**Full-body powered exoskeleton**

**Who needs it and why**
- University and hospital movement laboratories study how people lift, carry and walk with help.
- They want a worn suit that assists both arms and both legs and follows the wearer's own muscles.
- Ten suits a year. A premium product: cost matters less than mass and safety.

**Load and motion**
- 20 kg on each arm, cradled across the forearms about 150 mm in front of the elbow. Held steadily with level forearms; held out at arm's length only briefly.
- At least 25 N m of steady help at each hip and knee. The wearer's muscles do the rest, and the wearer keeps the balance.
- Knee swings at 300°/s unloaded.
- Hips and knees bend 100° for sitting. Arms rise to level. Elbows go from straight to 100°.

**Fit**
- Hip to knee and knee to ankle: 380 to 430 mm each.
- Shoulder axis to elbow: 225 to 275 mm.
- Hip to shoulder axis: 490 to 540 mm.
- Shoes can be changed for another size.
- With a load on the forearms, the suit passes a door 900 mm clear.
- 23 kg with batteries.

**Power and signals**
- 2.6 hours at an average of 75 W.
- 36 V, to suit the laboratories' chargers.
- A battery can be changed while the suit is on.
- At least 12 channels of muscle signals from the skin.

**Safety and surroundings**
- The wearer and a helper can each stop the suit at once.
- After a stop or a power failure, a held load sinks slower than 30°/s, and the legs stay free to step.
- Indoors, dry, with sweat.
- ISO 13482 for personal care robots.

**Maker**
- A builder of small-series medical and robotic equipment, with its own machining, sheet-metal, printing, electronics and assembly shops, and suppliers for casting, moulding, forging, textiles, heat treatment and finishing.

---

## What 20 kg on each forearm asks

The forearm cuff leads the load in 155 mm from the elbow, so I size with that distance.

- Elbow, forearm level: 20 × 9.81 × 0.155 = 30 N m, held steadily.
- Shoulder, arm held out at its longest setting: 20 × 9.81 × (0.285 + 0.155) = 86 N m, held briefly. The arm's own weight adds a few N m.
- Spine, both arms out: the loads hang 605 mm in front of its middle, so 392 N × 0.605 m = 237 N m.

The last figure shapes the trunk, the first two the drives.

## Where the power sits

| Choice | Option | Outcome |
|---|---|---|
| Joint power | Ball screw beside the limb | Over 120° a 50 mm crank's lever falls to 25 mm; 60 N m then needs 2,400 N. Loses |
| | Cables from the back | 110 N m on a pulley of 40 mm radius pulls 2,750 N through a moving shoulder. Loses |
| | Flat motor and strain-wave gear on the axis | 70 mm thick, constant lever. Chosen |
| Trunk members | Open section, 140 mm of 2.5 mm wall | 112 N m of twist gives 112,000 / 292 = 380 MPa. Loses |
| | Closed tube 50 × 25 × 2.5 | 112,000 / 5,340 = 21 MPa. Chosen |
| Leg frame | Bars on both sides | The thigh cuffs are only about 11 mm apart, which leaves inner bars no room. Loses |
| | Outer side only | The output bearing takes the tilt. Chosen |

The door also favours flat drives, because each millimetre of length counts twice in the suit's width.

## One drive, three ratios

Hips, knees, shoulders and elbows share one 68 mm frameless motor and size-20 gears. The driver's 15 A gives 15 × 0.067 = 1.0 N m at the motor, and the gear passes 70 to 75% of that.

| Joint | Ratio | Rated / peak, N m | What settles it |
|---|---|---|---|
| Elbow | 100 | 40 / 70 | 30 N m held steadily |
| Shoulder | 160 | 52 / 110 | 86 N m; 100:1 would peak near 70 |
| Hip | 100 | 40 / 60 | 25 N m of help |
| Knee | 80 | 32 / 60 | 300°/s; at 100:1 the motor idles at 5,100 / 100 × 6 = 306°/s, which leaves no margin |

A crossed roller bearing, 50 × 80 × 13, carries each output. A 3 mm rod from the output hub runs through the hollow rotor shaft to a potentiometer, which therefore reads the joint itself and not the motor. For the end stops, a lug on a ring runs in a groove of the neighbouring link. It squeezes a rubber pad first, then metal meets metal.

## Keeping the load off the wearer's back

Two hooks arch over the shoulders from a cross beam. The beam is clamped to the spine, and the spine stands on a U-shaped waist frame. The spine is a 50 × 40 × 2 tube. Where its slots weaken it most, 237,000 / 2,760 = about 86 MPa. On one leg the waist frame twists with 392 N × 0.573 m = 225 N m, or 42 MPa of shear from the twist alone. 6061-T6 yields at about 240 MPa, or 140 in shear; the frame's bending and the fatigue at holes and slot ends have still to be worked out.

## Joints that the wearer leads

The shoulder also needs to turn about the vertical and spread sideways. Turning doesn't lift the load. Spreading does, but only over 25° and led by the wearer's own arm, so neither gets a motor. The swivel has a 20 mm hardened pin in needle bearings. At the pin's 19.4 mm relief, 86,000 / 717 = 120 MPa, without the notch effect of its sharp corners; the pin's fatigue strength must be calculated with that before release. A spring draws the arm back towards the middle. Both movements carry sensors, so the controller can halt the arm before a forearm scoop meets the suit. The ankle turns freely by 25° each way.

## One suit, several wearers

Each leg link is a slotted bar in a channel, clamped by two M6 screws. The upper arm works likewise, with the slot in its channel. The beam slides in slots of the spine, and the hooks slide on the beam. The shoe takes its aluminium stirrup in a slot of the sole with four screws, and other sizes have the same slot.

## Letting go safely

A stop button lies at each thumb and one on the back unit. Each opens two relay contacts in series on every way to the motors. In the arms, break contacts then short the windings, so a load sinks. The hips and knees are released; a knee is damped only while its own foot is loaded and it gives way.

## Cables that bend with the limb

One 6 mm harness serves each limb. At every joint and slide a free loop lies between two holds. At the knee it arches over the axis inside the cover, so nothing hangs behind the knee.

It enters the shank cover through an 18 mm slot, which also takes a finger. If the slot ended where the harness stops, the thigh sleeve would pass some 15 mm over that end at full bend and crush the finger. The slot therefore runs on until 26 mm stay free between its end and the sleeve; ISO 13854 gives 25 mm for a finger. That costs the cover some stiffness, though a rib runs on under the slot.

## Making ten suits a year

No die or mould pays at this number. Shared drive parts reach 80 a year, which still suits turning and milling.

| Pieces | Material | Process and what it asks |
|---|---|---|
| Links, carrier plates, hooks, motor housings | 7075-T6 | Milled; pockets open to one side, corners rounded for the cutter |
| Gear housings, hubs, hub clamps | 7075-T6 | Turned, then drilled; the gear housings are also milled away between the motor's screws |
| Spine, beam | 6061-T6 tube | Sawn and drilled; the spine's slots are milled |
| Waist frame | 6061-T6 tube | Bent soft over a mandrel, then aged; 97.5 mm bend radius |
| Cuffs, lumbar plate, belt anchors | 7075-T6 | Laser-cut; the cuffs are then rolled |
| Elbow stays | 5052-H32 | Laser-cut; the upper ones joggled |
| Rotor shafts, pivots | Stainless 303 | Turned |
| Swivel pins | 16MnCr5 | Turned, case-hardened, ground, chromed |
| Covers, back unit | PA12 | Sintered from powder, painted; mostly 2 mm walls |
| Straps, pads, pouch | Webbing, foam, leather | Cut, formed, sewn |

Aluminium parts are anodised against sweat. Swivel pins and spring posts get thin dense chrome, because sweat rusts steel that is only blackened. Motors, gears, bearings, sensors, computer, amplifier, batteries, buckles and shoes are bought.

## Building and servicing

Each drive is built as a unit and screwed to its links. The trunk comes next, then the legs and arms. Harnesses are tied to the covers before these close. The lid follows with six screws, and the battery packs come last. They slide in from the sides and latch; each has its own relay, so one can be changed while the other runs the suit. The shoulder shells lift off magnets to let the neck in.

## Check against the brief

| Target | Verdict |
|---|---|
| 20 kg an arm, forearms level | Met for torque: 30 of 40 N m at the elbow; how warm a motor gets that holds still under its closed cover is to be tested |
| The same at arm's length | Met for torque: 86 N m is under the 110 peak but over the 52 rated; the time it can be held is to be tested |
| 25 N m at hip and knee | Met for torque: 40 and 32; the same heat test applies |
| Knee 300°/s | Met: 350 unloaded |
| Hip and knee 100° | Met: 120 |
| Arm to level | Met; past about 90° it meets the shoulder shell unless turned out, and the shell lifts off |
| Elbow straight to 100° | Met only with the arm spread; at the drawn lengths that takes 12°, and an arm close in halts at 60° of bend. The spread that other lengths need is still to be worked out |
| Leg links 380 to 430 | Met: 370 to 440 |
| Upper arm 225 to 275 | Met: 215 to 285 |
| Back 490 to 540 | Met: 483 to 548 |
| Shoes changeable | Met; the shank cover comes off too, to unplug the sole sensors' lead at the knee |
| 900 mm door, loaded | Met: about 815 at the widest shoulders and longest arms, elbows bent |
| 23 kg | Missed: estimated at 26.4. No single part gives up the 3.4 kg, so the buyer is asked: may the suit weigh that, or shall links and trunk be worked out anew in carbon fibre, at a higher price and with the saving still to be shown? |
| 2.6 h at 75 W | Met by calculation with new packs: 230 Wh × 0.9 / 75 W = 2.8 h, as the drives lower their load at the last tenth. Packs that have lost over 6% miss it, so larger ones or a date for their exchange must be settled |
| 36 V; battery change while on | Met |
| 12 signal channels | Met: 16 |
| Wearer and helper stops | Met |
| Sinking under 30°/s | To be tested; estimated at 15 |
| Legs free after a stop | To be tested: the motors are released, but each step still turns them backwards through the gears |
| Sweat | To be tested, also on the chromed swivel pins and spring posts; the set screws at the shoulders are still only blackened, and the ankles' stop pins, shims and wave springs are bare steel, so these must be bought in stainless steel first |
| ISO 13482 | Missed so far: without power the knees lose their damping. The rest is to be tested |

Some weak spots stay open. The load held out sags by an estimated 25 mm, over half of it in hooks and brackets; the buyer is asked whether that will do, or these must be made stiffer. The elbow stay's pivot has only 0.5 mm of play under its head and will sometimes need a shim, unless it is made longer. The M5 holes of hub clamps and cup washers lie only 0.75 and 1.15 mm from an edge; whether these webs bear the screws' preload and the limb's tilt must be calculated. The thigh plate's thinned skin still needs a load test, and the cut edges of spine and hip link need breaking by hand.

## A knee that can buckle

With no power, the wearer's legs carry suit and load, and the knees lose their damping. A buffer capacitor on each knee driver must keep it alive until the load is down; its size and the knee's sinking speed have to be worked out and tested.

The model that follows doesn't have this capacitor yet. That holds up its release, and so do the buyer's answers on weight and sag, and the calculations and tests still open above.

design.py (build123d, millimetres) builds the pieces and their assembly, and ends with product, the parts list, where each made piece names the folder of its shop programs. Its other words: bodies: what moves as one, the first standing still; joins: how the copies of a body hold; joints: a tree, each at 0 in the pose drawn; stops: copies that meet at the end of a range; couples: gears, screws, belts and cables; springs: their two ends; cables: drawn only; order: each copy with the way it comes from, and how far; show: about six seconds of the product at work; bends: pressed aside as the other moves; carries: the load of its use; yearly: how many are made in a year; spec: the ratings, loads, sizes and flows of such a product; drives: what moves each axis; tools: tool points with their payload; balances: it walks, flies, swims or balances. Part 1 of 5:

FILE: design.py
"""Full-body powered exoskeleton: eight strain-wave drives on a black frame, under red covers."""
from bisect import bisect
from collections import defaultdict
from functools import cache
from itertools import accumulate
from math import acos, atan2, copysign, cos, degrees, dist, hypot, pi, radians, sin, sqrt, tan
from types import SimpleNamespace

from build123d import *


# ---------------------------------------------------------------- sizes
# Limb pieces lie with Z outward along their joint's axis and X down the limb; z = 0 is the face of the drive's hub.
LEFT, RIGHT = 1, -1
HIP_X, HIP_Z, LEG_LEAN = 191, 925, 4
THIGH, SHANK, SHORTEST, LONGEST = 405, 410, 370, 440
SWIVEL_X, SWIVEL_Y, SWIVEL_Z = 196, 20, 1547
SHOULDER_OUT, SHOULDER_DROP, ARM_LEAN, UPPER_ARM, LONGEST_ARM, UPPER_ARM_W = 26, 109, 10, 215, 285, 32
SWIVEL_POSE, SHOULDER_POSE, ELBOW_POSE = 9, 0, 70
RANGES = dict(hip=(-20, 120), knee=(-1.5, 120), ankle=(-25, 25), swivel=(-30, 90), spread=(0, 25), shoulder=(-30, 120), elbow=(0, 120))  # from the straight limb
# These run from stop to stop. Swivel and spread have no drive: the wearer leads the arm round hip and chest. Both have a sensor, and the controller halts
# elbow and shoulder before a scoop meets the suit. It is told the set lengths; with those drawn, an arm close in halts at 60 degrees of bend, and one spread by 12 straightens
TURN = dict(hip=-1, knee=1, shoulder=1, elbow=-1)  # the way in which a left drive's housing turns against its hub as the joint bends

# Drives: strain-wave sets of size 20, crossed roller bearings RB5013, rotor bearings 6800
RING_Z, BEARING_Z, OUTER_NIP, INNER_NIP = 0.5, 4, 0.15, 0.1  # the seats are shorter than the narrowest bearing, so both its rings are clamped
HUB_CLAMP_T = 3.5  # the clamp's web holds the inner ring against the limb's tilt
STACK, END_TURN, AIR_GAP, ROTOR_BORE = 8, 2, 0.5, 30
# Heights above the face of the circular spline
SEAL_H, FRONT_H, FLOOR_H, STACK_H, DISC_H, REAR_H, CAP_H, TOP_H = 1.5, 5, 5.5, 8, 10.4, 14, 19.5, 21.5
SHAFT_D, SHAFT_BORE, CAM_SEAT_D, CAM_FLAT, CAM_HUB, ROD_D, ROD_FLAT, ROD_IN = 10, 4, 8, 3.25, 8, 3, 1, 9
BALL_OD, BALL_W, SEAL_OD, SEAL_W, SPLINE_PROUD, SPLINE_WALL = 19, 5, 17, 3, 2, 2.5
PILOT_D, PILOT_H, SPIGOT_H, WASHER_T, BOSS_T, POT_EAR, POT_T, WAVE_T = 12, 2, 4.5, 2, 3, 15, 2.5, 0.6
SLIP, TIGHT, LEAD_IN, HALL_ANGLE = 0.04, 0.02, 0.4, 24  # play of a pilot, press of a bearing, chamfer, and where the Hall leads leave the cap
ROD_FLAT_L, CLIP_GROOVE = POT_T + 1.5, (7, 1)  # the groove takes a clip DIN 6799, 7
STOP_PIN_D, RING_RELIEF, WASHER_R, PLUG_WAY, LEDGE_T, WAIST, SCALLOP_Z = 5, 0.4, 0.8, 12, 5, (19, 33), 35.5
# End stops: a lug on the stop ring runs in a groove of the link. It squeezes a rubber pad by a ninth, and then metal meets metal
LUG, LUG_H, GROOVE, GROOVE_ARC, GROOVE_DEEP, PAD_D, PAD_T, PAD_PROUD = (29.5, 41), 5, (26, 44.5), 170, 6, 8, 5, 0.9
GROOVE_AT = dict(hip=0, knee=0, shoulder=180, elbow=0)
PRESS, JOURNAL_OVER = 0.03, 0.004  # press of a pin or a needle cup; the journals are k5
PIN_HOLE = STOP_PIN_D - PRESS


def drive_size(**given):
    d = SimpleNamespace(**given)
    d.cup_z = BEARING_Z + d.width
    d.spline_z = d.cup_z + d.cup_l
    d.face_z = d.spline_z + d.spline_w
    d.body, d.tie_circle, d.flange_circle, d.flange = d.spline + 14, d.spline + 8, d.spline + 21, d.spline + 30
    d.lead_r = d.stator / 2 - 6
    return d


LARGE = drive_size(name="Large", bore=50, outside=80, width=13, race=64, abutment=72, spline=70, spline_w=7.5, spline_circle=62, spline_screws=12, cup=51, cup_l=21.5,
                 boss=32, boss_bore=16, boss_circle=24, boss_screws=8, hub_circle=38, stator=68, rotor=44, plate_z=8, link_t=8, disc=96, board_x=74, board_z=25)
PLATE_T, SKIN_T = 6, 3  # a carrier plate at its ring, and where it only closes the cover
BOARD_T, BOARD_R, DRIVER, DRIVER_HOLES = 1.6, 5, (54, 56), (44, 46)
DRIVER_PLUGS = dict(motor=(-20, 0), a=(-8.3, 23), b=(-8.3, -23), hall=(22.5, 12), angle=(22.5, 0), sole=(22.5, -12))
BRAKE_AT, BRAKE_WING = (-18, 34.8), (31, 15.4)  # an arm's driver has a wing for its brake relay
POWER_PLUGS = dict(leg=(72, 2), arm=(72, -12), battery=(24, 46), thermistor=(8, 46), stop=(0, 36), frame=(12, 36), main=(-60, -46), computer=(0, -46))  # the first four on both sides
POWER_PROPS = [(0, 45), (0, -41), (52, -5), (-52, -5)]  # posts under the board take the push of plugs and fuses
POWER, POWER_HOLES, COMPUTER, COMPUTER_HOLES = (170, 104), (160, 94), (100, 72), (92, 64)  # the computer is Pico-ITX

# Legs
HIP_NECK, HIP_PAD_T, HIP_RIB, HIP_RIB_Z, HIP_POCKET, HIP_TAB_T = 48, 3.5, -53, 6.5, (-81, 44, 34), 12
THIGH_WIDE, LINK_END, RAIL_WIDE, RAIL_TOP, SHANK_RAIL_TOP = 74, 272, 46, 22, 26
RAIL_COLLAR_ARC = 150  # the thigh's rails run on round the drive, past four of its screws
SKIN_POCKET, SKIN_POCKET_ARC = (52, 66.5), 280  # round the hip drive the plate only closes the cover, and is pocketed to half its thickness
SLIDE_W, SLIDE_T, SLIDE_Z, SLIDE_END, SLIDE_PLAY = 36, 12, 14, -222, 0.2
CLAMP_X, CLAMP_PITCH, CLAMP = 243, 30, (46, 20, 10)
RISER, RISER_STEP, KNEE_PAD_T = (-75, -57), (12, 3), 3
SOLE_LEAD = (298, 30)  # the lead to the shoe leaves the shank cover at the back, above the ankle cover's sweep
TUB_R, TUB_TOP = 54, 31
KNEE = SimpleNamespace(**{**vars(LARGE), "board_x": 75, "board_z": TUB_TOP + 3})
ANKLE_Z0, ANKLE_Z1, ANKLE_BLOCK, ANKLE_RISER, ANKLE_PIN_R = -6, 13, -84, -66, 21
PIVOT_D, PIVOT_HEAD, PIVOT_BOSS, BUSH_OD, BUSH_L, BUSH_FLANGE, END_PLAY, SHIM_T = 20, 30, 20, 23, 5.5, 1.5, 0.3, 0.5
PIVOT_GAP = BUSH_FLANGE + END_PLAY / 2
STIRRUP_Z, STIRRUP_T, STIRRUP_R, STIRRUP_W, STIRRUP_HIGH, STIRRUP_IN = ANKLE_Z1 + BUSH_FLANGE, 6, 9, 62, 12, 48
SHOE_X, SOLE_T, SOLE_SCREWS = 82, 28, (36, 36)

# Arms
ARM_PLATE_Z, ARM_RIB_D, COLLAR_FLAT, DRIVE_IN = 16, 90, 46.5, 6  # an arm drive's hub lies DRIVE_IN below the origin of its plate and cover
ARM = SimpleNamespace(**{**vars(LARGE), "board_x": 69.5, "board_z": LARGE.board_z + DRIVE_IN})
SHOULDER = SimpleNamespace(**{**vars(ARM), "spline_screws": 16})  # the circular spline of a CSG-20 has 16 holes, that of a CSF-20 has 12
CRANK, CHANNEL, CHANNEL_T, CHEEK_T, ARM_CLAMP_X, ARM_CLAMP_PITCH, CLAMP_WASHER = (51.5, 76), (57, 163.5), 7, 6, 78, 18, (6.4, 12, 0, 1.6)
HANGER_W, HANGER_T, HANGER_LEG, HANGER_BACK, HANGER_NOSE, HANGER_PLATE_W = 50, 13, 10, 29, 40, 46
SPREAD_X, SPREAD_Z, SPREAD_PIN_D, SPREAD_BUSH, SPREAD_FLANGE, FORK_T, FORK_W, HEEL = 23, -27, 10, 12, (18, 1), 10, 22, 9
FORK_GAP = HANGER_W + 2 * SPREAD_FLANGE[1] + END_PLAY
HANGER_SCREWS = [(-52, y) for y in (-19.5, -6.5, 6.5, 19.5)]
FOREARM_SCREW_X, FOREARM_SCREWS, FOREARM_W, FOREARM_T, FOREARM_Z = 75, (38, 14), 26, 8, -4
POST_R, POST_D, POST_X, SPRING_Z, SPRING_OD, SPRING_WIRE, POST_UP = 22, 6, -76, -19.5, 11, 1.3, 8.5
BRACKET_T, BRACKET_W, BRACKET_R, SHELL_SEAT_X, SHELL_SEAT = 12, 40, 29, -73, (18, 26)
PEG, MAGNET = (6, 10), (8, 3)  # a shell lifts off its pegs and magnets to let the neck in, and gives way to an arm that meets it
SWIVEL_BOSS, NEEDLE_OD, NEEDLE_W, THRUST_OD, GRIND_RELIEF = 30, 26, 10, 36, (19.4, 1)  # needle cups HK2010 and thrust washers
KING_FLANGE, KING_CIRCLE, KING_CAP, KING_CAP_CIRCLE = (35, 6.5), 27, (34, 3), 11  # the swivel pin's flange is let into the hanger; its six screws keep it shut to 170 N m
SCALE, READ_HEAD, READ_GAP, READ_SCREWS = (1, 8, 140), (8, 10, 11), 0.5, 16  # magnetic scale (thick, high, arc) and read head of the swivel
SENSOR, SENSOR_SCREWS, SENSOR_EAR, PIN_MAGNET = (20, 8), (11, 20.5), 2, (6, 2.5)  # the spread's sensor stands over a magnet on the pin's head
STAY_W, STAY_T, STAY_Z, STAY_PITCH, STAY_PIN_D = 24, 3, -112, 24, 10
JOGGLE_X, JOGGLE_ANGLE, JOGGLE_R = 22, 20, 6
SCOOP_Z, SCOOP_FOOT, SCOOP_SEAT, SCOOP_PITCH, KEEL_W, KEEL_END = -56, 54, 4, 80, 26, 325
# A stop button lies in each scoop and leans toward the thumb, between two cheeks that keep the hand's back and the work off it
HAND_STOP_X, HAND_STOP_D, HAND_STOP_AT, HAND_STOP_LEAN, CHEEK_GAP, GUARD_SCREWS = 285, 12, (15, 18), 40, 44, 54
GUARD_CHEEK = [(-12, 0), (17, 0), (32, 13), (32, 23), (21, 35), (8, 35), (-12, 12)]
CLIP_X, CLIP_Y, CLIP_OFF, CLIP_Z, LEAD_NOTCH = 122, 13, 9.5, 5, (97, 18)

# Harnesses: at each joint and slide a free loop lies between two holds (grommet, clip or tie)
HARNESS_D, HARNESS_R = 6, 18  # its diameter, and the radius of a bend that lies still
TIE_W, TIE_T, TIE_HEAD, TIE_LUG, TIE_TOE, TIE_AT, TIE_Y = 2.5, 1, (4.5, 3.5, 4.5), (9, 4), 1.5, 5.5, 5  # a lug's length and thickness; the tie stands TIE_AT from its root
HORN_ROOT, HORN_BEND, HORN_Z, HORN_RISE, HORN_W, SLEEVE_WINDOW, WINDOW_Z = -95, -73, 49.5, 75, 12, (36, 18), 47
CLIP_BOSS_D, THIGH_CLIP, KNEE_CLIP, CLIP_SPACER = 9, (126, 28.5), (41, 40), (7, 40, 6)  # the spacer's flats, length and stud
FRAME_TIE, FRAME_TIE_HEAD, FRAME_TIE_AT, FRAME_TIE_Z = (4.8, 1.2), (8, 5.5, 8), 65, -15  # degrees round the waist frame's bend, and the harness's height on the tube

# Cuffs: a metal band behind the limb, open to the front, and two straps. The band's corners begin at ROLL_Y, and its ears end at EAR_TIP
STRAP_W, STRAP_T, LINER_T, LAP, TAIL_ARC, BUCKLE_BAR, ADJUSTER_AT, ADJUSTER_L = 38, 1.5, 4, 0.5, 75, 19, 62, 18  # LAP: the weave keeps two layers so far apart
ROLL_Y, EAR_TIP, EAR_L, EAR_BAR, EAR_SLOT, FOOT_W, FOOT_PITCH = 16, -30, 21, 7, 6, 30, 16
# Place along the limb, z of the link's face, spacer on it, half the clear width, radius of the corners, width and thickness of the band, length of its foot, radius of the straps, screw size
CUFFS = dict(Thigh=SimpleNamespace(x=171, seat=8, spacer=6, half=82, corner=82, band=48, t=5, foot=96, strap_r=46, m=5, size="Thigh"),
             Shank=SimpleNamespace(x=180, seat=8, spacer=5, half=64, corner=64, band=22, t=6, foot=78, strap_r=34, m=5, size="Shank"),
             Upper=SimpleNamespace(x=122, seat=-LARGE.link_t, spacer=0, half=54, corner=44, band=44, t=4, foot=78, strap_r=22, m=4, size="Upper arm"),
             Forearm=SimpleNamespace(x=155, seat=FOREARM_Z, spacer=0, half=48, corner=34, band=44, t=4, foot=78, strap_r=22, m=4, size="Arm"))

# Trunk
BAND_X, BAND_Y, BAND_Z, BAND_T, BAND_H, BAND_WALL, BAND_R, BAND_FRONT, BAND_SCREWS = 193, 165, 1065, 25, 50, 2.5, 97.5, -26, (28, 30)
TUBE_R, SLEEVE_D, GLUE_GAP, PLUG_IN, RIVET_NUT = 3.5, 12, 0.1, 5, (6, 7, 10)
SPINE_W, SPINE_T, SPINE_WALL, SPINE_PLATE, KEY_WAY = 50, 40, 2, (43, 46, 6), 11
BEAM_Z, BEAM_HALF, HOOK_X, HOOK_T, HOOK_DEEP, HOOK_R, HOOK_PITCH = 1390, 163, 100, 15, 24, 98, 24
JAW, JAW_PITCH, JAW_CAP_T = (10, 11), 61, 10  # a hook's two jaws, long and high, straddle the beam
BACK_LENGTH, SHOULDER_WIDTH = (-30, 35), (0, 45)  # set to the wearer: 483 to 548 from hip to shoulder, 416 to 506 between the upper arm links
CASE, CASE_Z, CASE_SCREW_Y, LID_H, CASE_R = (240, 300, 47), 1185, (-120, 60), 16, 18
BATTERY, BAY_Y, COMPUTER_Y, POWER_Y, STANDOFF = (100, 72, 42), 92, -98, -5, 8
BELT_Z, BELT_W, BELT_T, BELT_X, BELT_FRONT, BELT_BACK, BELT_R, BUCKLE_Y = 1208, 50, 2, 132, -102, 150, 55, -26
RING_BUCKLE, RING_BAR, BELT_TAILS = (44, 62), 7, (95, 60)  # the belt's rear tail in mm, its front one in degrees
ANCHOR_T, ANCHOR_TIP, HIP_BELT_R = 3, -41, 36
LUMBAR, LUMBAR_PITCH, FOAM_T = (140, 110, 2), 30, 10
POUCH, POUCH_Z, POUCH_R, POUCH_T, ZIP, PIPING_D = (214, 154, 62), 1187, 30, 1.5, (36, 48), 4

# Covers. Pod rows: height, reach above the axis, half width, reach of the tail, radius of the tail
WALL, BOSS_D, BOSS_H, BOSS_IN, PILOT_HOLE, BLEND_R = 2, 8, 13, 4.4, 2.3, 20
HIP_POD = [(11, 70, 70, 110, 37), (50, 70, 69, 109, 33), (76, 67, 66, 106, 22), (89, 62, 61, 88, 24), (97, 50, 52, 66, 26), (101, 31, 36, 45, 26)]
KNEE_POD = [(TUB_TOP, 66, 66, 116, 38), (60, 68, 65, 116, 33), (82, 66, 61, 112, 24), (95, 55, 54, 94, 24), (104, 38, 44, 68, 26), (108, 22, 33, 47, 26)]
ARM_POD = [(19, 63, 63, 108, 42), (40, 67, 66, 110, 42), (57, 59, 60, 106, 36), (67, 47, 53, 92, 28), (75, 33, 43, 69, 26), (79, 20, 34, 51, 26)]
ANKLE_POD = [(0, 36, 36, 102, 31), (11, 36, 35, 101, 30), (18, 34, 33, 92, 24), (23, 30, 29, 60, 18), (27, 23, 23, 33, 15), (29, 13, 15, 19, 12)]
# Arch rows: place along the limb, half width, height of the crown, fullness
THIGH_ARCH = [(60, 37, 83, 5), (130, 37, 82, 5), (200, 37, 80, 5), (255, 37, 78, 5), (266, 36.5, 76, 5), (LINK_END, 35, 73, 5)]
SLEEVE_ARCH = [(-175, 30, 67, 5), (-130, 30, 67, 5), (-96, 30, 67, 5), (-86, 29, 65, 4.5), (-80, 26, 60, 4)]
SHANK_ARCH = [(70, 33, 86, 3.5), (130, 32, 82, 3.5), (200, 31, 75, 3.5), (270, 29, 65, 3.5), (308, 26, 57, 3.5), (325, 24, 50, 3.5), (333, 22, 40, 3.5)]
PRINT_SLANT = 35  # the shank cover lies aslant in the printer
SHANK_RIM = [(120, TUB_TOP), (230, 23), (340, 12)]
# Scoop rows: place along the forearm, half width, depth of the keel; and its rim from the side
SCOOP_ARCH = [(50, 71, 62, 2.8), (120, 69, 62, 2.8), (200, 60, 60, 2.7), (270, 53, 59, 2.5), (330, 51, 63, 2.3), (372, 50, 68, 2.2)]
SCOOP_RIM = [(52, 64), (62, 32), (90, 18), (160, 17), (230, 23), (290, 30), (335, 41), (357, 54), (367, 72)]
# Shoulder shell rows: distance from the middle, half depth, height of the crown, fullness, height of the widest line, y of the crown; and its rim from the front
SHELL_ARCH = [(30, 114, 1532, 2.3, 1410, 33), (60, 117, 1559, 2.3, 1410, 33), (85, 118, 1573, 2.3, 1410, 33), (110, 117, 1580, 2.3, 1410, 33), (130, 110, 1574, 2.3, 1420, 31),
              (148, 97, 1572, 2.3, 1445, 27), (168, 82, 1582, 2.3, 1480, 23), (190, 73, 1595, 2.3, 1502, 20), (212, 66, 1599, 2.3, 1512, 20), (236, 57, 1591, 2.2, 1515, 20),
              (253, 45, 1573, 2.1, 1515, 20), (268, 27, 1543, 2, 1515, 20)]
SHELL_RIM = [(72, 1585), (60, 1553), (49, 1515), (43, 1475), (50, 1451), (75, 1438), (108, 1432), (123, 1440), (134, 1470), (150, 1502), (176, 1523), (212, 1540), (250, 1552), (280, 1559)]
BEAD_W = 4
LENS_AT, KNOB_AT, POD_ENDS = (104, -84, 1504), (84, -66, 1535), ((76, -52, 1530), (108, -72, 1494))
# Shoe rows, from the heel forward: place, half width, height of the upper
SHOE_ARCH = [(-82, 13, 84, 3), (-74, 29, 96, 3), (-50, 40, 100, 3), (-6, 43, 102, 3), (34, 47, 110, 2.5), (72, 51, 94, 2.4), (110, 53, 76, 2.6), (146, 51, 65, 3),
             (178, 42, 59, 3.2), (196, 28, 54, 3), (204, 12, 45, 3)]
# The room inside is 275 by 100: size EU 42, for a foot of 265. Every size has the same slot and screws
SHOE_ROOM = [(-77, 11, 78, 3), (-70, 25, 90, 3), (-48, 36, 96, 3), (-6, 40, 98, 3), (34, 44, 106, 2.5), (72, 48, 90, 2.4), (110, 50, 72, 2.6), (146, 48, 62, 3),
             (176, 39, 56, 3.2), (191, 27, 52, 3), (198, 13, 45, 3)]
SHOE_STRAPS, SHOE_STRAP_W, SENSOR_X, EYELETS, TOE_PANEL = (56, 100), 29, (-36, 120), (36, 78, 121), (155, 27, 34)

PITCH = {2.5: 0.45, 3: 0.5, 4: 0.7, 5: 0.8, 6: 1, 10: 1.5}
CLEAR = {2.5: 2.9, 3: 3.4, 4: 4.5, 5: 5.5, 6: 6.6, 10: 10.5}
SINK = 2.24  # head of ISO 10642, in diameters
HANG, STAND = (Align.CENTER, Align.CENTER, Align.MAX), (Align.CENTER, Align.CENTER, Align.MIN)
CUT, KEEP = Mode.SUBTRACT, Mode.INTERSECT


# ---------------------------------------------------------------- features
def up(z, x=0, y=0):
    return Plane((x, y, z), (1, 0, 0), (0, 0, 1))


def down(z, x=0, y=0):
    return Plane((x, y, z), (1, 0, 0), (0, 0, -1))


def polar(r, angle):
    return r * cos(radians(angle)), r * sin(radians(angle))


def circle_of(d, count, start=0):
    return [polar(d / 2, start + 360 * k / count) for k in range(count)]


def four(size, x=0, y=0):
    return [(x + a * size[0] / 2, y + b * size[1] / 2) for a in (-1, 1) for b in (-1, 1)]


def pair(pitch, x=0):
    return [(x - pitch / 2, 0), (x + pitch / 2, 0)]


def across(pitch, x=0):
    return [(x, -pitch / 2), (x, pitch / 2)]


def holes(face, spots, d, depth, sink=0):
    """Holes into the face, countersunk to the diameter sink."""
    with Locations(face), Locations(*spots):
        Cylinder(d / 2, depth, align=HANG, mode=CUT)
        if sink:
            Cone(d / 2, sink / 2, (sink - d) / 2, align=HANG, mode=CUT)


def blind_threads(face, spots, m, depth):
    """Tapped holes, drilled three pitches deeper."""
    holes(face, spots, m, depth)
    holes(face, spots, m - PITCH[m], depth + 3 * PITCH[m])


def bosses(face, spots, d, high):
    with Locations(face), Locations(*spots):
        Cylinder(d / 2, high, align=STAND)


def chamfered(points):
    """The corners (r, z) of a profile; a third number is that corner's chamfer."""
    out = []
    for before, p, after in zip(points[-1:] + points, points, points[1:] + points[:1]):
        out += [tuple(p[i] + (q[i] - p[i]) * p[2] / dist(p[:2], q[:2]) for i in (0, 1)) for q in (before, after)] if len(p) > 2 else [p]
    return out


def turned(points, arc=360, start=0, mode=Mode.ADD):
    """A profile revolved about Z."""
    with BuildSketch(Plane.XZ.rotated((0, 0, start))) as profile:
        Polygon(*chamfered(points), align=None)
    revolve(profile.sketch, Axis.Z, arc, mode=mode)


def tube(bore, outside, z0, z1):
    return [(bore / 2, z0), (outside / 2, z0), (outside / 2, z1), (bore / 2, z1)]


def corners(sketch):
    """The vertices at which a sketch's outline has a kink."""
    ends = [(e @ t, e % t) for e in sketch.edges() for t in (0, 1)]
    ways = lambda v: [way for at, way in ends if (at - Vector(v)).length < 1e-4]
    return [v for v in sketch.vertices() if ways(v)[0].cross(ways(v)[1]).length > 0.02]


def sector(radii, arc, middle):
    with BuildSketch(mode=Mode.PRIVATE) as piece:
        Circle(radii[1])
        Circle(radii[0], mode=CUT)
        Polygon((0, 0), *(polar(3 * radii[1], middle + k * arc / 4) for k in range(-2, 3)), align=None, mode=KEEP)
    return piece.sketch


def strip_size(base, heading, t, wide, ahead, behind):
    """A strip that runs both ways from its base, by lengths and by bends (angle to the left, inner radius)."""
    return SimpleNamespace(base=base, heading=heading, t=t, wide=wide, ahead=ahead, behind=behind)


def make_strip(s):
    with BuildPart() as strip:
        with BuildSketch():
            with BuildLine():
                for runs, turn in ((s.ahead, 0), (s.behind, 180)):
                    here = Pos(*s.base) * Rot(0, 0, s.heading + turn)
                    for run in runs:
                        centre = Pos(0, copysign(run[1] + s.t / 2, run[0])) if isinstance(run, tuple) else None
                        half = Pos(run / 2, 0) if centre is None else centre * Rot(0, 0, run[0] / 2) * centre.inverse()
                        sides = [[(at * Pos(0, way * s.t / 2)).position for at in (here, here * half, here * half * half)] for way in (-1, 1)]
                        for start, middle, end in sides:
                            Line(start, end) if centre is None else ThreePointArc(start, middle, end)
                        here = here * half * half
                    Line(sides[0][-1], sides[1][-1])
            make_face()
        extrude(amount=s.wide / 2, both=True)
    return strip.part


def even(rows, count):
    """Rows at even steps, on curves that pass through the given ones and never overshoot them."""
    steps = [hypot(b[0] - a[0], max(abs(v - u) for u, v in zip(a[1:3], b[1:3]))) for a, b in zip(rows, rows[1:])]
    rates = [[(v - u) / h for u, v in zip(a, b)] for a, b, h in zip(rows, rows[1:], steps)]
    slopes = [rates[0], *([2 * p * q / (p + q) if p * q > 0 else 0 for p, q in zip(a, b)] for a, b in zip(rates, rates[1:])), rates[-1]]
    out = []
    for i in range(count):
        s, k = i * sum(steps) / (count - 1), 0
        while k < len(steps) - 1 and s > steps[k]:
            s, k = s - steps[k], k + 1
        t, h = s / steps[k], steps[k]
        out.append([(1 + 2 * t) * (1 - t) ** 2 * a + t * (1 - t) ** 2 * h * p + t * t * (3 - 2 * t) * b + t * t * (t - 1) * h * q
                    for a, b, p, q in zip(rows[k], rows[k + 1], slopes[k], slopes[k + 1])])
    return out


def egg(nose, half, reach, tail, side_r=260):
    """The outline of a drive's cover: round about the axis, with a tail along X."""
    a, b, ra, rb = half - nose, reach - tail, side_r - half, side_r - tail
    x = (ra ** 2 - rb ** 2 + b ** 2 - a ** 2) / (2 * (b - a))
    centre = Vector(x, -sqrt(ra ** 2 - (x - a) ** 2))
    p, m, q = (centre + (Vector(c, 0) - centre).normalized() * side_r for c in (b, (a + b) / 2, a))
    flip = lambda v: Vector(v.X, -v.Y)
    arcs = [(flip(p), (reach, 0), p), (p, m, q), (q, (-nose, 0), flip(q)), (flip(q), flip(m), flip(p))]
    return Wire([Edge.make_three_point_arc(*arc) for arc in arcs])


def pod(rows, wall=0):
    """A dome lofted through egg outlines; with wall, the room inside it."""
    z0, z1 = rows[0][0], rows[-1][0]
    sections = []
    for z, *outline in even(rows, 12):
        rise = (z - z0) / (z1 - z0)
        rim = egg(*(size - wall * (1 - 0.6 * rise ** 8) for size in outline))
        tip = rim.param_at_point((rim.bounding_box().max.X, 0, 0))
        lift = Vector(0, 0, z - wall * rise ** 6 - bool(wall) * (1 - rise))
        points = [rim @ ((tip + k / 28) % 1) + lift for k in range(28)]
        sections.append(Wire([Edge.make_spline(points, periodic=True, parameters=list(range(29)))]))
    return Solid.make_loft(sections)


def arch_section(x, half, top, n, foot, y=0):
    """An arch across X, closed at the height foot; n = 2 is an ellipse, 6 nearly square."""
    turns = [k * pi / 400 for k in range(401)]
    fine = [Vector(x, y + half * copysign(abs(cos(t)) ** (2 / n), cos(t)), foot + (top - foot) * round(sin(t), 9) ** (2 / n)) for t in turns]
    run = [0, *accumulate((b - a).length for a, b in zip(fine, fine[1:]))]
    spots = [(bisect(run, s := run[-1] * k / 16) - 1, s) for k in range(1, 16)]
    points = [fine[0], *(fine[i] + (fine[i + 1] - fine[i]) * ((s - run[i]) / (run[i + 1] - run[i])) for i, s in spots), fine[-1]]
    ways = [Vector(0, 0, way * run[-1] / 16) for way in (1, -1)]
    return Wire([Edge.make_spline(points, ways, parameters=list(range(17)), scale=False), Edge.make_line(points[-1], points[0])])


def arch(rows, foot=None, wall=0, ends=(0, 0), count=16):
    """A solid lofted along X through arches; with wall, the room inside it. ends move its first and last section."""
    rows = even([row if foot is None else (*row, foot, 0) for row in rows], count)
    sections = []
    for k, (x, half, top, n, base, y) in enumerate(rows):
        a, b = rows[max(k - 1, 0)], rows[min(k + 1, count - 1)]
        inward = lambda i: wall * min(hypot(1, (b[i] - a[i]) / (b[0] - a[0])), 2)
        shift = ends[0] + (ends[1] - ends[0]) * k / (count - 1)
        sections.append(arch_section(x + shift, half - inward(1), top - inward(2), n, base - bool(wall) * copysign(1, wall), y))
    return Solid.make_loft(sections)


def rim_spots(rows, angles):
    """Places for screws just inside the rim of a pod, on both sides."""
    rim = egg(*(size - BOSS_IN for size in rows[0][1:]))
    hits = [rim.closest_points(Edge.make_line((0, 0), polar(200, angle)))[0] for angle in angles]
    return [(round(p.X, 1), round(way * p.Y, 1)) for p in hits for way in (-1, 1)]


def screw_bosses(face, spots, high=BOSS_H):
    bosses(face, spots, BOSS_D, high)
    with Locations(face), Locations(*spots):
        Cylinder(PILOT_HOLE / 2, high - 1.5, align=STAND, mode=CUT)


def crown_ring(rows):
    """The ring groove round the flat crown of a pod."""
    z, nose, half = rows[-1][:3]
    with BuildSketch(up(z, half - nose)) as ring:
        Circle(half - 2)
        Circle(half - 3.5, mode=CUT)
    extrude(ring.sketch, -0.8, mode=CUT)


ARM_COVER_SCREWS = rim_spots(ARM_POD, (55, 130))
HIP_COVER_SCREWS, THIGH_COVER_SCREWS = rim_spots(HIP_POD, (55, 140)), across(THIGH_WIDE - 2 * BOSS_IN, 146)
SHANK_COVER_SCREWS = rim_spots(KNEE_POD, (58, 115))
ANKLE_COVER_SCREWS = pair(34, 45)
SLEEVE_SCREWS = across(20, -90)
HIP_FRAME = Plane((HIP_X, 0, HIP_Z), (-sin(radians(LEG_LEAN)), 0, -cos(radians(LEG_LEAN))), (cos(radians(LEG_LEAN)), 0, -sin(radians(LEG_LEAN))))
# The shoulder's axis as seen from its swivel
ARM_FRAME = Plane((SHOULDER_OUT, 0, -SHOULDER_DROP), (sin(radians(ARM_LEAN)), 0, -cos(radians(ARM_LEAN))), (cos(radians(ARM_LEAN)), 0, sin(radians(ARM_LEAN))))
SPREAD_FRAME = Plane((SPREAD_X, 0, SPREAD_Z), (1, 0, 0), (0, -1, 0))
LEAF_FACE = Plane(SPREAD_FRAME.location.inverse() * ARM_FRAME.offset(ARM_PLATE_Z).location)
INLET, INLET_Z = (30, 13), 44  # where the harness enters a cover
TIE_Z = INLET_Z - (INLET[1] - HARNESS_D) / 2
# The roots of the lugs at the two ends of the sleeve's horn: on the harness's middle, with X along the lug
HORN_AXIS = Axis((HORN_BEND, 0, HORN_Z + HARNESS_R), (0, -1, 0))
HORN_LUGS = [Pos(HORN_ROOT, 0, HORN_Z) * Rot(0, 0, 180), Pos(HORN_AXIS.position) * Rot(0, -HORN_RISE, 0) * Pos(0, 0, -HARNESS_R)]


# ---------------------------------------------------------------- covers, printed and painted
def tie_lugs(*roots):
    """The harness is tied down on a lug, whose toe keeps the tie on."""
    with Locations(*roots), Locations((TIE_LUG[0] / 2, 0, -HARNESS_D / 2)):
        Box(TIE_LUG[0], HARNESS_D, TIE_LUG[1], align=HANG)
        with Locations(((TIE_LUG[0] - TIE_TOE) / 2, 0)):
            Box(TIE_TOE, HARNESS_D, TIE_LUG[1] + TIE_TOE, align=HANG)


def inlet_lug(rows, way):
    return Pos(WALL - 0.5 - max(row[1] for row in rows), way * TIE_Y, TIE_Z)


def cable_inlet(rows):
    with BuildSketch(Plane((-rows[0][1] - 6, 0, INLET_Z), (0, 1, 0), (1, 0, 0))) as slot:
        SlotOverall(*INLET)
    extrude(slot.sketch, 14, mode=CUT)
    tie_lugs(inlet_lug(rows, -1), inlet_lug(rows, 1))  # inside the wall


def horn():
    """A trough that carries the harness through the shank cover's slot, and turns it up into the dome over the knee's motor."""
    with BuildSketch(Plane((HORN_BEND, 0, HORN_Z), (0, 1, 0), (1, 0, 0)), mode=Mode.PRIVATE) as trough:
        Rectangle(HORN_W, HARNESS_D / 2 + TIE_LUG[1], align=(Align.CENTER, Align.MAX))
        Circle(HARNESS_D / 2 + 0.1, mode=CUT)
    extrude(trough.sketch, HORN_ROOT - HORN_BEND)
    revolve(trough.sketch, HORN_AXIS, HORN_RISE)
    tie_lugs(*HORN_LUGS)


def blend(cover, solid):
    """Adds a pod to a limb's cover, and rounds the crease between them."""
    before = cover.part
    add(solid)
    fillet([edge for edge in new_edges(before, solid, combined=cover.part) if edge.bounding_box().size.Z > 1], BLEND_R)


def make_thigh_cover():
    rim = HIP_POD[0][0]
    with BuildPart() as cover:
        add(arch(THIGH_ARCH, rim))
        blend(cover, pod(HIP_POD))
        add(pod(HIP_POD, WALL), mode=CUT)
        add(arch(THIGH_ARCH, rim, WALL, (-1, 1)), mode=CUT)
        screw_bosses(up(rim), HIP_COVER_SCREWS + THIGH_COVER_SCREWS)
        crown_ring(HIP_POD)
        cable_inlet(HIP_POD)
    return cover.part


def make_thigh_sleeve():
    rim, end, seat = HIP_POD[0][0] + 1, SLEEVE_ARCH[-1][0], SLIDE_Z + SLIDE_T
    with BuildPart() as sleeve:
        add(arch(SLEEVE_ARCH, rim))
        add(arch(SLEEVE_ARCH, rim, WALL, (-1, -WALL)), mode=CUT)
        with Locations(up(seat, end)):
            Box(10, SLIDE_W + 1, 20, align=HANG, mode=CUT)
        with Locations(up(seat, end - 8)):
            Box(14, 30, 10, align=STAND)
        holes(down(seat), SLEEVE_SCREWS, PILOT_HOLE, 10)
        with BuildSketch(Plane((end, 0, WINDOW_Z), (0, 1, 0), (1, 0, 0))):  # the harness's plug passes beside the horn
            RectangleRounded(*SLEEVE_WINDOW, 3)
        extrude(amount=-WALL, mode=CUT)
        with Locations(up(seat + WALL, (HORN_ROOT + end) / 2)):  # the horn and its foot
            Box(end - HORN_ROOT, HORN_W, HORN_Z - HARNESS_D / 2 - TIE_LUG[1] - seat - WALL, align=STAND)
        horn()
    return sleeve.part


def make_shank_cover(side):
    nose, end, lip = KNEE_POD[0][1], SHANK_ARCH[-1][0], 64
    with BuildPart() as cover:
        add(arch(SHANK_ARCH, 8))
        with BuildSketch(Plane.XZ):
            Polygon((0, 0), (SHANK_RIM[-1][0], 0), *SHANK_RIM[::-1], (0, TUB_TOP), align=None)
        extrude(amount=nose, both=True, mode=CUT)
        blend(cover, pod(KNEE_POD))
        with BuildPart(mode=CUT):
            add(pod(KNEE_POD, WALL))
            turned(tube(2 * TUB_R + 10, 190, TUB_TOP - 2, INLET_Z), 88, side * 94 - 44, CUT)  # a rib under the harness's slot
            turned(tube(138, 190, TUB_TOP - 2, INLET_Z), 26, side * 39 - 13, CUT)  # it runs on outside the driver
        add(arch(SHANK_ARCH, 8, WALL, (-1, -WALL)), mode=CUT)
        with Locations(up(SLIDE_Z + SLIDE_T + 1, end)):
            Box(12, SLIDE_W + 1.5, 20, align=HANG, mode=CUT)
        with BuildSketch(Plane((SOLE_LEAD[0], 0, SOLE_LEAD[1] - 12), (0, 0, 1), (0, side, 0))):  # the cover lifts off the lead to the shoe
            SlotCenterToCenter(24, 9)
        extrude(amount=nose, mode=CUT)
        with Locations(up(lip, -nose)):  # open under the lip, toward the thigh
            Box(48, 2 * nose, lip, align=HANG, mode=CUT)
        # The horn with the harness swings in this slot, whose end stays 26 mm clear of the thigh sleeve for a finger
        turned(tube(90, 190, INLET_Z - 3, INLET_Z + 15), 112, 25 if side == LEFT else -137, CUT)
        screw_bosses(up(TUB_TOP), SHANK_COVER_SCREWS, 9)
        crown_ring(KNEE_POD)
    with BuildPart() as slanted:
        add(cover.part, rotation=(0, 0, PRINT_SLANT))
    return slanted.part


def make_ankle_cover():
    with BuildPart() as cover:
        add(pod(ANKLE_POD))
        with BuildPart(mode=CUT):
            add(pod(ANKLE_POD, WALL))
            holes(down(-2), ANKLE_COVER_SCREWS, BOSS_D, 40)
        holes(down(0), ANKLE_COVER_SCREWS, PILOT_HOLE, 10)
    return cover.part


def make_arm_cover():
    rim = ARM_POD[0][0]
    with BuildPart() as cover:
        add(pod(ARM_POD))
        with BuildPart(mode=CUT):
            add(pod(ARM_POD, WALL))
            with BuildSketch(up(rim - 2)):  # lugs for the screws
                for x, y in ARM_COVER_SCREWS:
                    SlotCenterPoint((1.15 * x, 1.15 * y), (x, y), BOSS_D)
            extrude(amount=BOSS_H + 2, mode=CUT)
        holes(down(rim), ARM_COVER_SCREWS, PILOT_HOLE, BOSS_H - 1.5)
        crown_ring(ARM_POD)
        cable_inlet(ARM_POD)
    return cover.part


def make_forearm_scoop():
    """Lies under forearm and hand; Z points from the forearm's middle to the keel."""
    spots, keel = pair(SCOOP_PITCH, CUFFS["Forearm"].x), SCOOP_ARCH[0][2]
    with BuildPart() as scoop:
        add(arch(SCOOP_ARCH, 0))
        with BuildPart(mode=CUT):
            add(arch(SCOOP_ARCH, 0, 3, (-1, 1)))
            with BuildSketch(up(SCOOP_FOOT)):  # a rib along the keel
                SlotCenterPoint(((spots[0][0] + KEEL_END) / 2, 0), spots[0], KEEL_W)
            extrude(amount=keel, mode=CUT)
        with BuildSketch(Plane.XZ):
            with BuildLine():
                Spline(*SCOOP_RIM)
                Polyline(SCOOP_RIM[-1], (SCOOP_RIM[-1][0], 90), (SCOOP_RIM[0][0], 90), SCOOP_RIM[0])
            make_face()
        extrude(amount=90, both=True, mode=KEEP)
        holes(up(keel + 2), spots, CLEAR[4], 12)
        holes(up(keel + 2), spots, 9, keel + 2 - SCOOP_FOOT - SCOOP_SEAT)
        holes(up(keel + 2), pair(GUARD_SCREWS, HAND_STOP_X), CLEAR[3], 12)
        holes(up(keel + 2), pair(GUARD_SCREWS, HAND_STOP_X), 6.4, keel + 2 - SCOOP_FOOT - SKIN_T)
    return scoop.part


STOP_PANEL = Plane((0, *HAND_STOP_AT), (1, 0, 0), (0, *polar(1, HAND_STOP_LEAN)))
STOP_LEAD = (3, 8)


def make_stop_guard():
    """Stands on the scoop's rib; Y points to the thumb."""
    with BuildPart() as guard:
        with BuildSketch(Plane.YZ) as cheek:
            Polygon(*GUARD_CHEEK, align=None)
            fillet([v for v in cheek.vertices() if v.Y > 0], 6)
        extrude(amount=CHEEK_GAP / 2 + SKIN_T, both=True)
        with Locations(STOP_PANEL, STOP_PANEL.offset(-SKIN_T - 40)):
            Box(CHEEK_GAP, 80, 40, align=STAND, mode=CUT)
        holes(STOP_PANEL, [(0, 0)], HAND_STOP_D + 0.3, SKIN_T)
        screw_bosses(up(0), pair(GUARD_SCREWS), 9)
        with BuildSketch(Plane.YZ):  # the lead lies in this notch
            with Locations((STOP_LEAD[0] + 5, 0)):
                SlotCenterToCenter(2 * STOP_LEAD[1], 5, rotation=90)
        extrude(amount=CHEEK_GAP, both=True, mode=CUT)
    return guard.part


@cache
def shell_outline(inset):
    """A shoulder shell's outline from the front, as a prism."""
    edge = Edge.make_spline([Vector(x, z) for x, z in SHELL_RIM])
    points = [edge @ (k / 40) + Vector(0, 0, 1).cross(edge % (k / 40)) * inset for k in range(41)]
    with BuildPart() as prism:
        with BuildSketch(Plane.XZ):
            with BuildLine():
                Spline(*points)
                Polyline(points[-1], (points[-1].X, 1620 - inset), (points[0].X, 1620 - inset), points[0])
            make_face()
        extrude(amount=170, both=True)
    return prism.part


def make_shoulder_shell(side):
    seat, spots = SWIVEL_Z + PIVOT_GAP + BRACKET_T, four(SHELL_SEAT, SWIVEL_X + SHELL_SEAT_X, SWIVEL_Y)
    with BuildPart() as room:
        add(arch(SHELL_ARCH, wall=WALL, ends=(-1, 0), count=26))
        with BuildSketch(up(seat, SWIVEL_X + SHELL_SEAT_X, SWIVEL_Y)):  # a pad and a rib stand on the swivel's bracket
            RectangleRounded(*(pitch + MAGNET[0] + 2 * WALL for pitch in SHELL_SEAT), 5)
            Rectangle(-SHELL_SEAT_X - BRACKET_R - 1, 3 * WALL, align=(Align.MIN, Align.CENTER))
        extrude(amount=40, mode=CUT)
    with BuildPart() as bead:
        add(arch(SHELL_ARCH, wall=-1, count=26))
        add(arch(SHELL_ARCH, wall=WALL + 1, ends=(-1, 0.5), count=26), mode=CUT)
        add(shell_outline(0), mode=KEEP)
        add(shell_outline(BEAD_W), mode=CUT)
    with BuildPart() as shell:
        add(arch(SHELL_ARCH, count=26))
        if side == LEFT:  # camera pod
            a, b = (Vector(p) for p in POD_ENDS)
            with BuildPart(Plane((a + b) / 2, z_dir=b - a)) as camera_pod:
                Cylinder(13, (b - a).length + 18)
                fillet(camera_pod.edges().filter_by(GeomType.CIRCLE), 9)
        add(room.part, mode=CUT)
        add(shell_outline(BEAD_W / 2), mode=KEEP)
        add(bead.part)
        with Locations(up(seat)), Locations(*spots[1:3]):
            Cylinder(MAGNET[0] / 2 + 0.15, MAGNET[1], align=STAND, mode=CUT)
        with Locations(up(seat)), Locations(*spots[::3]):
            add(make_round([(0, -PEG[1]), (PEG[0] / 2, -PEG[1], 1), (PEG[0] / 2, 0), (0, 0)]))
        if side == LEFT:
            for at, d in ((LENS_AT, 12), (KNOB_AT, 8)):
                front = Plane(at, (1, 0, 0), (0, -1, 0))
                bosses(front.offset(-18), [(0, 0)], d + 7, 18)
                holes(front.offset(5), [(0, 0)], d + 7, 5)
                holes(front, [(0, 0)], d + 0.3, 40)
        else:
            mirror(about=Plane.YZ, mode=Mode.REPLACE)
    return shell.part


# The pouch is sewn from leather: back, gusset, zip and front, with piping in the seams
AMPLIFIER, AMPLIFIER_HOLES, POUCH_WAY_Z, GUSSET_SEAM, HANK = (110, 70, 16), (100, 60), 22, 45, (58, 30, 28)


def pouch_rim(z, high, out, thick):
    """A band along the pouch's outline, whose outer face stands out so far."""
    with BuildSketch(up(z)) as rim:
        for grow, mode in ((out, Mode.ADD), (out - thick, CUT)):
            RectangleRounded(POUCH[0] + 2 * grow, POUCH[1] + 2 * grow, POUCH_R + grow, mode=mode)
    extrude(rim.sketch, high)


def make_piping():
    with BuildPart() as bead:
        pouch_rim(0, PIPING_D, PIPING_D / 2 + 0.5, PIPING_D / 2 + 0.5)
        fillet([edge for face in bead.faces().filter_by(Plane.XY) for edge in face.outer_wire().edges()], PIPING_D / 2 - 0.2)
    return bead.part


def make_zip():  # it is drawn shut, its two coils as one
    with BuildPart() as zip_tape:
        pouch_rim(ZIP[0], ZIP[1] - ZIP[0], 0, POUCH_T)
        pouch_rim(sum(ZIP) / 2 - 2.5, 5, 1, 1)
    return zip_tape.part


def make_pouch_back():
    with BuildPart() as back:
        with BuildSketch():
            RectangleRounded(*POUCH[:2], POUCH_R)
        extrude(amount=POUCH_T)
    return back.part


def gusset_size():
    """It runs from the middle of the left side; its seam lies underneath."""
    wide, high, corner = POUCH[0] - 2 * POUCH_R, POUCH[1] - 2 * POUCH_R, POUCH_R - POUCH_T
    return strip_size(((POUCH[0] - POUCH_T) / 2, 0), 90, POUCH_T, ZIP[0] - POUCH_T, [high / 2, (90, corner), wide, (90, corner), high, (90, corner), GUSSET_SEAM - LAP],
                      [high / 2, (-90, corner), wide - GUSSET_SEAM])


GUSSET_Z = (ZIP[0] + POUCH_T) / 2
GROMMET_FACE, SOCKET_FACE = Plane((POUCH[0] / 2, 0, POUCH_WAY_Z - GUSSET_Z), (0, 1, 0), (1, 0, 0)), Plane((0, -POUCH[1] / 2, POUCH_WAY_Z - GUSSET_Z), (1, 0, 0), (0, -1, 0))
GROMMET_D, SOCKET_D = 10, 14


def make_pouch_gusset():
    with BuildPart() as gusset:
        add(make_strip(gusset_size()))
        holes(GROMMET_FACE, [(0, 0)], GROMMET_D, POUCH_T)
        holes(SOCKET_FACE, [(0, 0)], SOCKET_D + 0.3, POUCH_T)
    return gusset.part


def pouch_dome(inset, foot):
    wide, high, deep = POUCH
    crown = [(deep - 4, 0, 0), (deep + 1, 5, 60), (deep + 4, 14, 80), (deep + 5.5, 25, 90)]  # height, step inward and slant
    with BuildPart(mode=Mode.PRIVATE) as dome:
        with BuildSketch(up(foot)):
            RectangleRounded(wide - 2 * inset, high - 2 * inset, POUCH_R - inset)
        extrude(amount=crown[0][0] - foot)
        for z, step, slant in crown:
            inward, lower = polar(inset, slant)
            with BuildSketch(up(z - lower)):
                RectangleRounded(wide - 2 * (inward + step), high - 2 * (inward + step), POUCH_R - inward - step / 3)
        loft()
    return dome.part


def make_pouch_front():
    with BuildPart() as front:
        add(pouch_dome(0, ZIP[1]))
        add(pouch_dome(POUCH_T, ZIP[1]), mode=CUT)
    return front.part


def make_amplifier_tray():
    with BuildPart() as tray:
        with BuildSketch():
            RectangleRounded(*AMPLIFIER[:2], BOARD_R)
            RectangleRounded(*(pitch - 2 * BOSS_D for pitch in AMPLIFIER_HOLES), BOARD_R, mode=CUT)
        extrude(amount=WALL)
        bosses(up(WALL), four(AMPLIFIER_HOLES), BOSS_D, STANDOFF)
        holes(up(WALL + STANDOFF), four(AMPLIFIER_HOLES), PILOT_HOLE, STANDOFF + 0.5)
    return tray.part


def make_electrode_leads():  # hanked in the pouch until the wearer sticks the electrodes on and plugs them in
    with BuildPart() as hank:
        with BuildSketch():
            SlotOverall(*HANK[:2])
            SlotOverall(HANK[0] - 22, HANK[1] - 22, mode=CUT)
        extrude(amount=HANK[2])
        fillet(hank.edges().filter_by(Plane.XY), 4)
    return hank.part


def make_zip_pull():
    with BuildPart() as pull:
        Box(12, 8, 4, align=STAND)
        with BuildSketch(Plane((0, 0, 2), (cos(radians(14)), 0, sin(radians(14))), (-sin(radians(14)), 0, cos(radians(14))))):
            with Locations((17, 0)):
                SlotOverall(32, 7)
            with Locations((26, 0)):
                SlotOverall(9, 3, mode=CUT)
        extrude(amount=1.6)
    return pull.part

def make_shoe(side):
    """X points to the toe. The stirrup slides into the sole from the outer side."""
    fine = even(SHOE_ARCH, 120)
    between = lambda x0, x1: [tuple(row) for row in fine if x0 <= row[0] <= x1]
    with BuildPart() as shoe:
        for low, high, out in ((0, 7, 2.5), (7, 8.5, 1.7), (8.5, SOLE_T, 2.5)):  # a seam parts tread and midsole
            with BuildSketch(up(low)):
                with BuildLine():
                    edge = [(x + out * (x - 61) / 143, half + out) for x, half, *_ in SHOE_ARCH]
                    Spline(*edge, *[(x, -y) for x, y in edge[::-1]], periodic=True)
                make_face()
            extrude(amount=high - low, dir=(0, 0, 1))
        chamfer(shoe.edges().group_by(Axis.Z)[0], 3)
        add(arch(SHOE_ARCH, SOLE_T - 2, count=30))
        with BuildPart():  # the seam round the toe's panel
            with BuildSketch(up(SOLE_T + 12, TOE_PANEL[0])):
                Ellipse(*TOE_PANEL[1:])
                Ellipse(*(r - 2 for r in TOE_PANEL[1:]), mode=CUT)
            extrude(amount=50)
            add(arch(between(118, 192), SOLE_T - 2, -0.8, count=8), mode=KEEP)
        for x in SHOE_STRAPS:
            rows = between(x - SHOE_STRAP_W / 2, x + SHOE_STRAP_W / 2)
            add(arch(rows, SOLE_T + 4, -3, count=5))
            _, half, top, _ = rows[len(rows) // 2]
            outer, inner = (Plane((x, way * (half - 9), 0.55 * top + 18), (1, 0, 0), (0, way * 0.75, 0.66)) for way in (side, -side))
            with BuildSketch(outer):  # loose end of the strap
                SlotOverall(44, SHOE_STRAP_W - 4, rotation=90)
            extrude(amount=3)
            with BuildSketch(inner):  # the loop that it is drawn through
                RectangleRounded(SHOE_STRAP_W + 6, 12, 4)
                RectangleRounded(SHOE_STRAP_W + 1, 7, 1.5, mode=CUT)
            extrude(amount=7)
        add(arch(SHOE_ROOM, SOLE_T + 1, count=28), mode=CUT)
        with BuildSketch(up(SOLE_T + 30, -18)):
            Ellipse(50, 32)
        extrude(amount=100, mode=CUT)
        holes(up(80), [(x, y) for x in (143, 155, 167) for y in (-16, -5.5, 5.5, 16)], 2, 36)  # vents in the toe
        holes(up(120), [spot for x in EYELETS for spot in across(38, x)], 4, 75)
        with Locations(up(STIRRUP_HIGH, 0, side * (STIRRUP_IN - SHOE_X + 49.5))):
            Box(STIRRUP_W + 1, 100, STIRRUP_T + 0.2, align=STAND, mode=CUT)
        holes(down(0), four(SOLE_SCREWS), CLEAR[5], STIRRUP_HIGH + STIRRUP_T + 2)
        holes(down(0), four(SOLE_SCREWS), 12, 6)
        holes(Plane((SHOE_ARCH[0][0] - 4, 0, SOLE_T + 8), (0, 1, 0), (-1, 0, 0)), [(0, 0)], 6, 16)  # lead of the sensors
    return shoe.part


# ---------------------------------------------------------------- drives
def gear_housing_profile(d):
    seat, top, body, neck, c = d.outside / 2, d.face_z - SPLINE_PROUD, (d.body - SLIP) / 2, d.cup / 2 + 1.5, LEAD_IN
    spline, ledge, foot = d.spline / 2, d.spline_z - LEDGE_T, BEARING_Z + OUTER_NIP
    return [(seat, foot, c), (d.flange / 2, foot, c), (d.flange / 2, d.plate_z, c), (body, d.plate_z), (body, top, c),
            (spline + 1.3, top), (spline + 1.3, top - 0.8), (spline, top - 0.8),  # room for the O-ring
            (spline, d.spline_z), (neck, d.spline_z), (neck, ledge), (seat - 2, ledge), (seat - 2, d.cup_z), (seat, d.cup_z)]


def flange_spots(d):
    """One pair is out of step, so that the stop ring goes on one way only."""
    return [polar(d.flange_circle / 2, way * angle) for angle in (22.5, 65, 112.5, 157.5) for way in (1, -1)]


def tie_spots(d):
    return circle_of(d.tie_circle, 4, 45)


def spline_spots(d):
    return circle_of(d.spline_circle, d.spline_screws)


def hub_spots(d):
    return circle_of(d.hub_circle, 6, 30)


def boss_spots(d):
    return circle_of(d.boss_circle, d.boss_screws)


def make_gear_housing(d):
    with BuildPart() as housing:
        turned(gear_housing_profile(d))
        turned(tube(d.outside, d.flange, *WAIST), mode=CUT)
        with BuildSketch(up(SCALLOP_Z)) as scallops:  # milled away between the ties
            Circle(d.flange / 2)
            add(lobed(d, SPLINE_WALL), mode=CUT)
        extrude(scallops.sketch, d.face_z - SCALLOP_Z, mode=CUT)
        holes(up(d.plate_z), flange_spots(d), CLEAR[3], d.plate_z)
        holes(up(d.spline_z), spline_spots(d), 3, PLATE_T)
        blind_threads(up(d.face_z - SPLINE_PROUD), tie_spots(d), 3, 7.5)
    return housing.part


def output_hub_profile(d):
    pilot, spigot, flange, end, top, c = (PILOT_D - SLIP) / 2, (d.boss_bore - SLIP) / 2, d.bore / 2 + 3.5, d.cup_z - HUB_CLAMP_T - INNER_NIP, d.cup_z + SPIGOT_H, LEAD_IN
    return [(0, -PILOT_H), (pilot, -PILOT_H, c), (pilot, 0), (flange, 0, c), (flange, BEARING_Z, c), (d.bore / 2, BEARING_Z), (d.bore / 2, end, c),
            (spigot, end), (spigot, top, c), (0, top)]


def make_output_hub(d):
    with BuildPart() as hub:
        turned(output_hub_profile(d))
        holes(up(d.cup_z - HUB_CLAMP_T), hub_spots(d) + boss_spots(d), 5, d.cup_z - HUB_CLAMP_T)
        holes(up(d.cup_z + SPIGOT_H), [(0, 0)], ROD_D + 0.05, ROD_IN)
    return hub.part


def hub_clamp_profile(d):
    bore, pilot, rim, dish, high = d.boss_bore / 2 + 0.5, (d.bore - SLIP) / 2, d.bore / 2 + 3.5, d.boss / 2 + 1, 1.7
    return [(bore, -HUB_CLAMP_T), (pilot, -HUB_CLAMP_T, LEAD_IN), (pilot, 0), (rim, 0), (rim, high, LEAD_IN), (dish, high), (dish, 0), (bore, 0)]


def make_hub_clamp(d):
    """Holds the output bearing's inner ring, under the flexspline's screws."""
    with BuildPart() as clamp:
        turned(hub_clamp_profile(d))
        holes(up(0), boss_spots(d), CLEAR[5], HUB_CLAMP_T)
    return clamp.part


def cup_washer_profile(d):
    return tube(d.boss_bore + 0.5, d.boss - 0.4, 0, WASHER_T)


def make_cup_washer(d):
    """Stays within the flexspline's boss, and turns a rounded edge to its diaphragm."""
    with BuildPart() as washer:
        turned(cup_washer_profile(d))
        fillet(washer.faces().sort_by(Axis.Z)[0].outer_wire().edges(), WASHER_R)
        holes(up(WASHER_T), boss_spots(d), 5.2, WASHER_T)  # close holes centre it
    return washer.part


def lobed(d, wall=2):
    """A wall round the circular spline, with a lobe for each tie."""
    with BuildSketch(mode=Mode.PRIVATE) as outline:
        Circle(d.spline / 2 + wall)
        with Locations(*tie_spots(d)):
            Circle(3.8)
        fillet(corners(outline.sketch_local), 5.5)
    return outline.sketch


def make_motor_housing(d):
    web = FLOOR_H - 2
    with BuildPart() as housing:
        extrude(up(-SPLINE_PROUD) * lobed(d), CAP_H + SPLINE_PROUD)
        turned(tube(SEAL_OD + 7, d.spline, -SPLINE_PROUD, web), mode=CUT)
        holes(up(SEAL_H - 1), [(0, 0)], SEAL_OD + 8, 4)
        turned(tube(BALL_OD + 5, d.stator - 2, FLOOR_H, CAP_H), mode=CUT)
        turned(tube(BALL_OD + 5, d.stator, STACK_H, CAP_H), mode=CUT)
        for bore, floor in ((BALL_OD + 6, FRONT_H + BALL_W - 0.5), (BALL_OD, FRONT_H), (SEAL_OD, SEAL_H), (SHAFT_D + 2, 0)):
            holes(up(CAP_H), [(0, 0)], bore, CAP_H - floor)
        holes(up(CAP_H), tie_spots(d), CLEAR[3], CAP_H + SPLINE_PROUD)
    return housing.part


def make_motor_cap(d):
    with BuildPart() as cap:
        extrude(up(CAP_H) * lobed(d), TOP_H - CAP_H)
        for across_d, low in ((d.stator - SLIP, CAP_H - 1), (2 * POT_EAR + 6, STACK_H + STACK + 1), (BALL_OD + 5, REAR_H + 0.5)):
            bosses(up(low), [(0, 0)], across_d, CAP_H - low)
        holes(down(REAR_H), [(0, 0)], BALL_OD, BALL_W + WAVE_T)
        holes(up(TOP_H), [(0, 0)], 4.5, PLATE_T)
        with BuildSketch(up(TOP_H)):  # passes the motor's two leads with their plugs
            SlotArc(Edge.make_circle(d.lead_r - 2, start_angle=0, end_angle=HALL_ANGLE), PLUG_WAY)
        extrude(amount=-PLATE_T, mode=CUT)
        holes(up(TOP_H), across(2 * POT_EAR), 2.5, PLATE_T)
        holes(up(TOP_H), tie_spots(d), CLEAR[3], PLATE_T)
    return cap.part
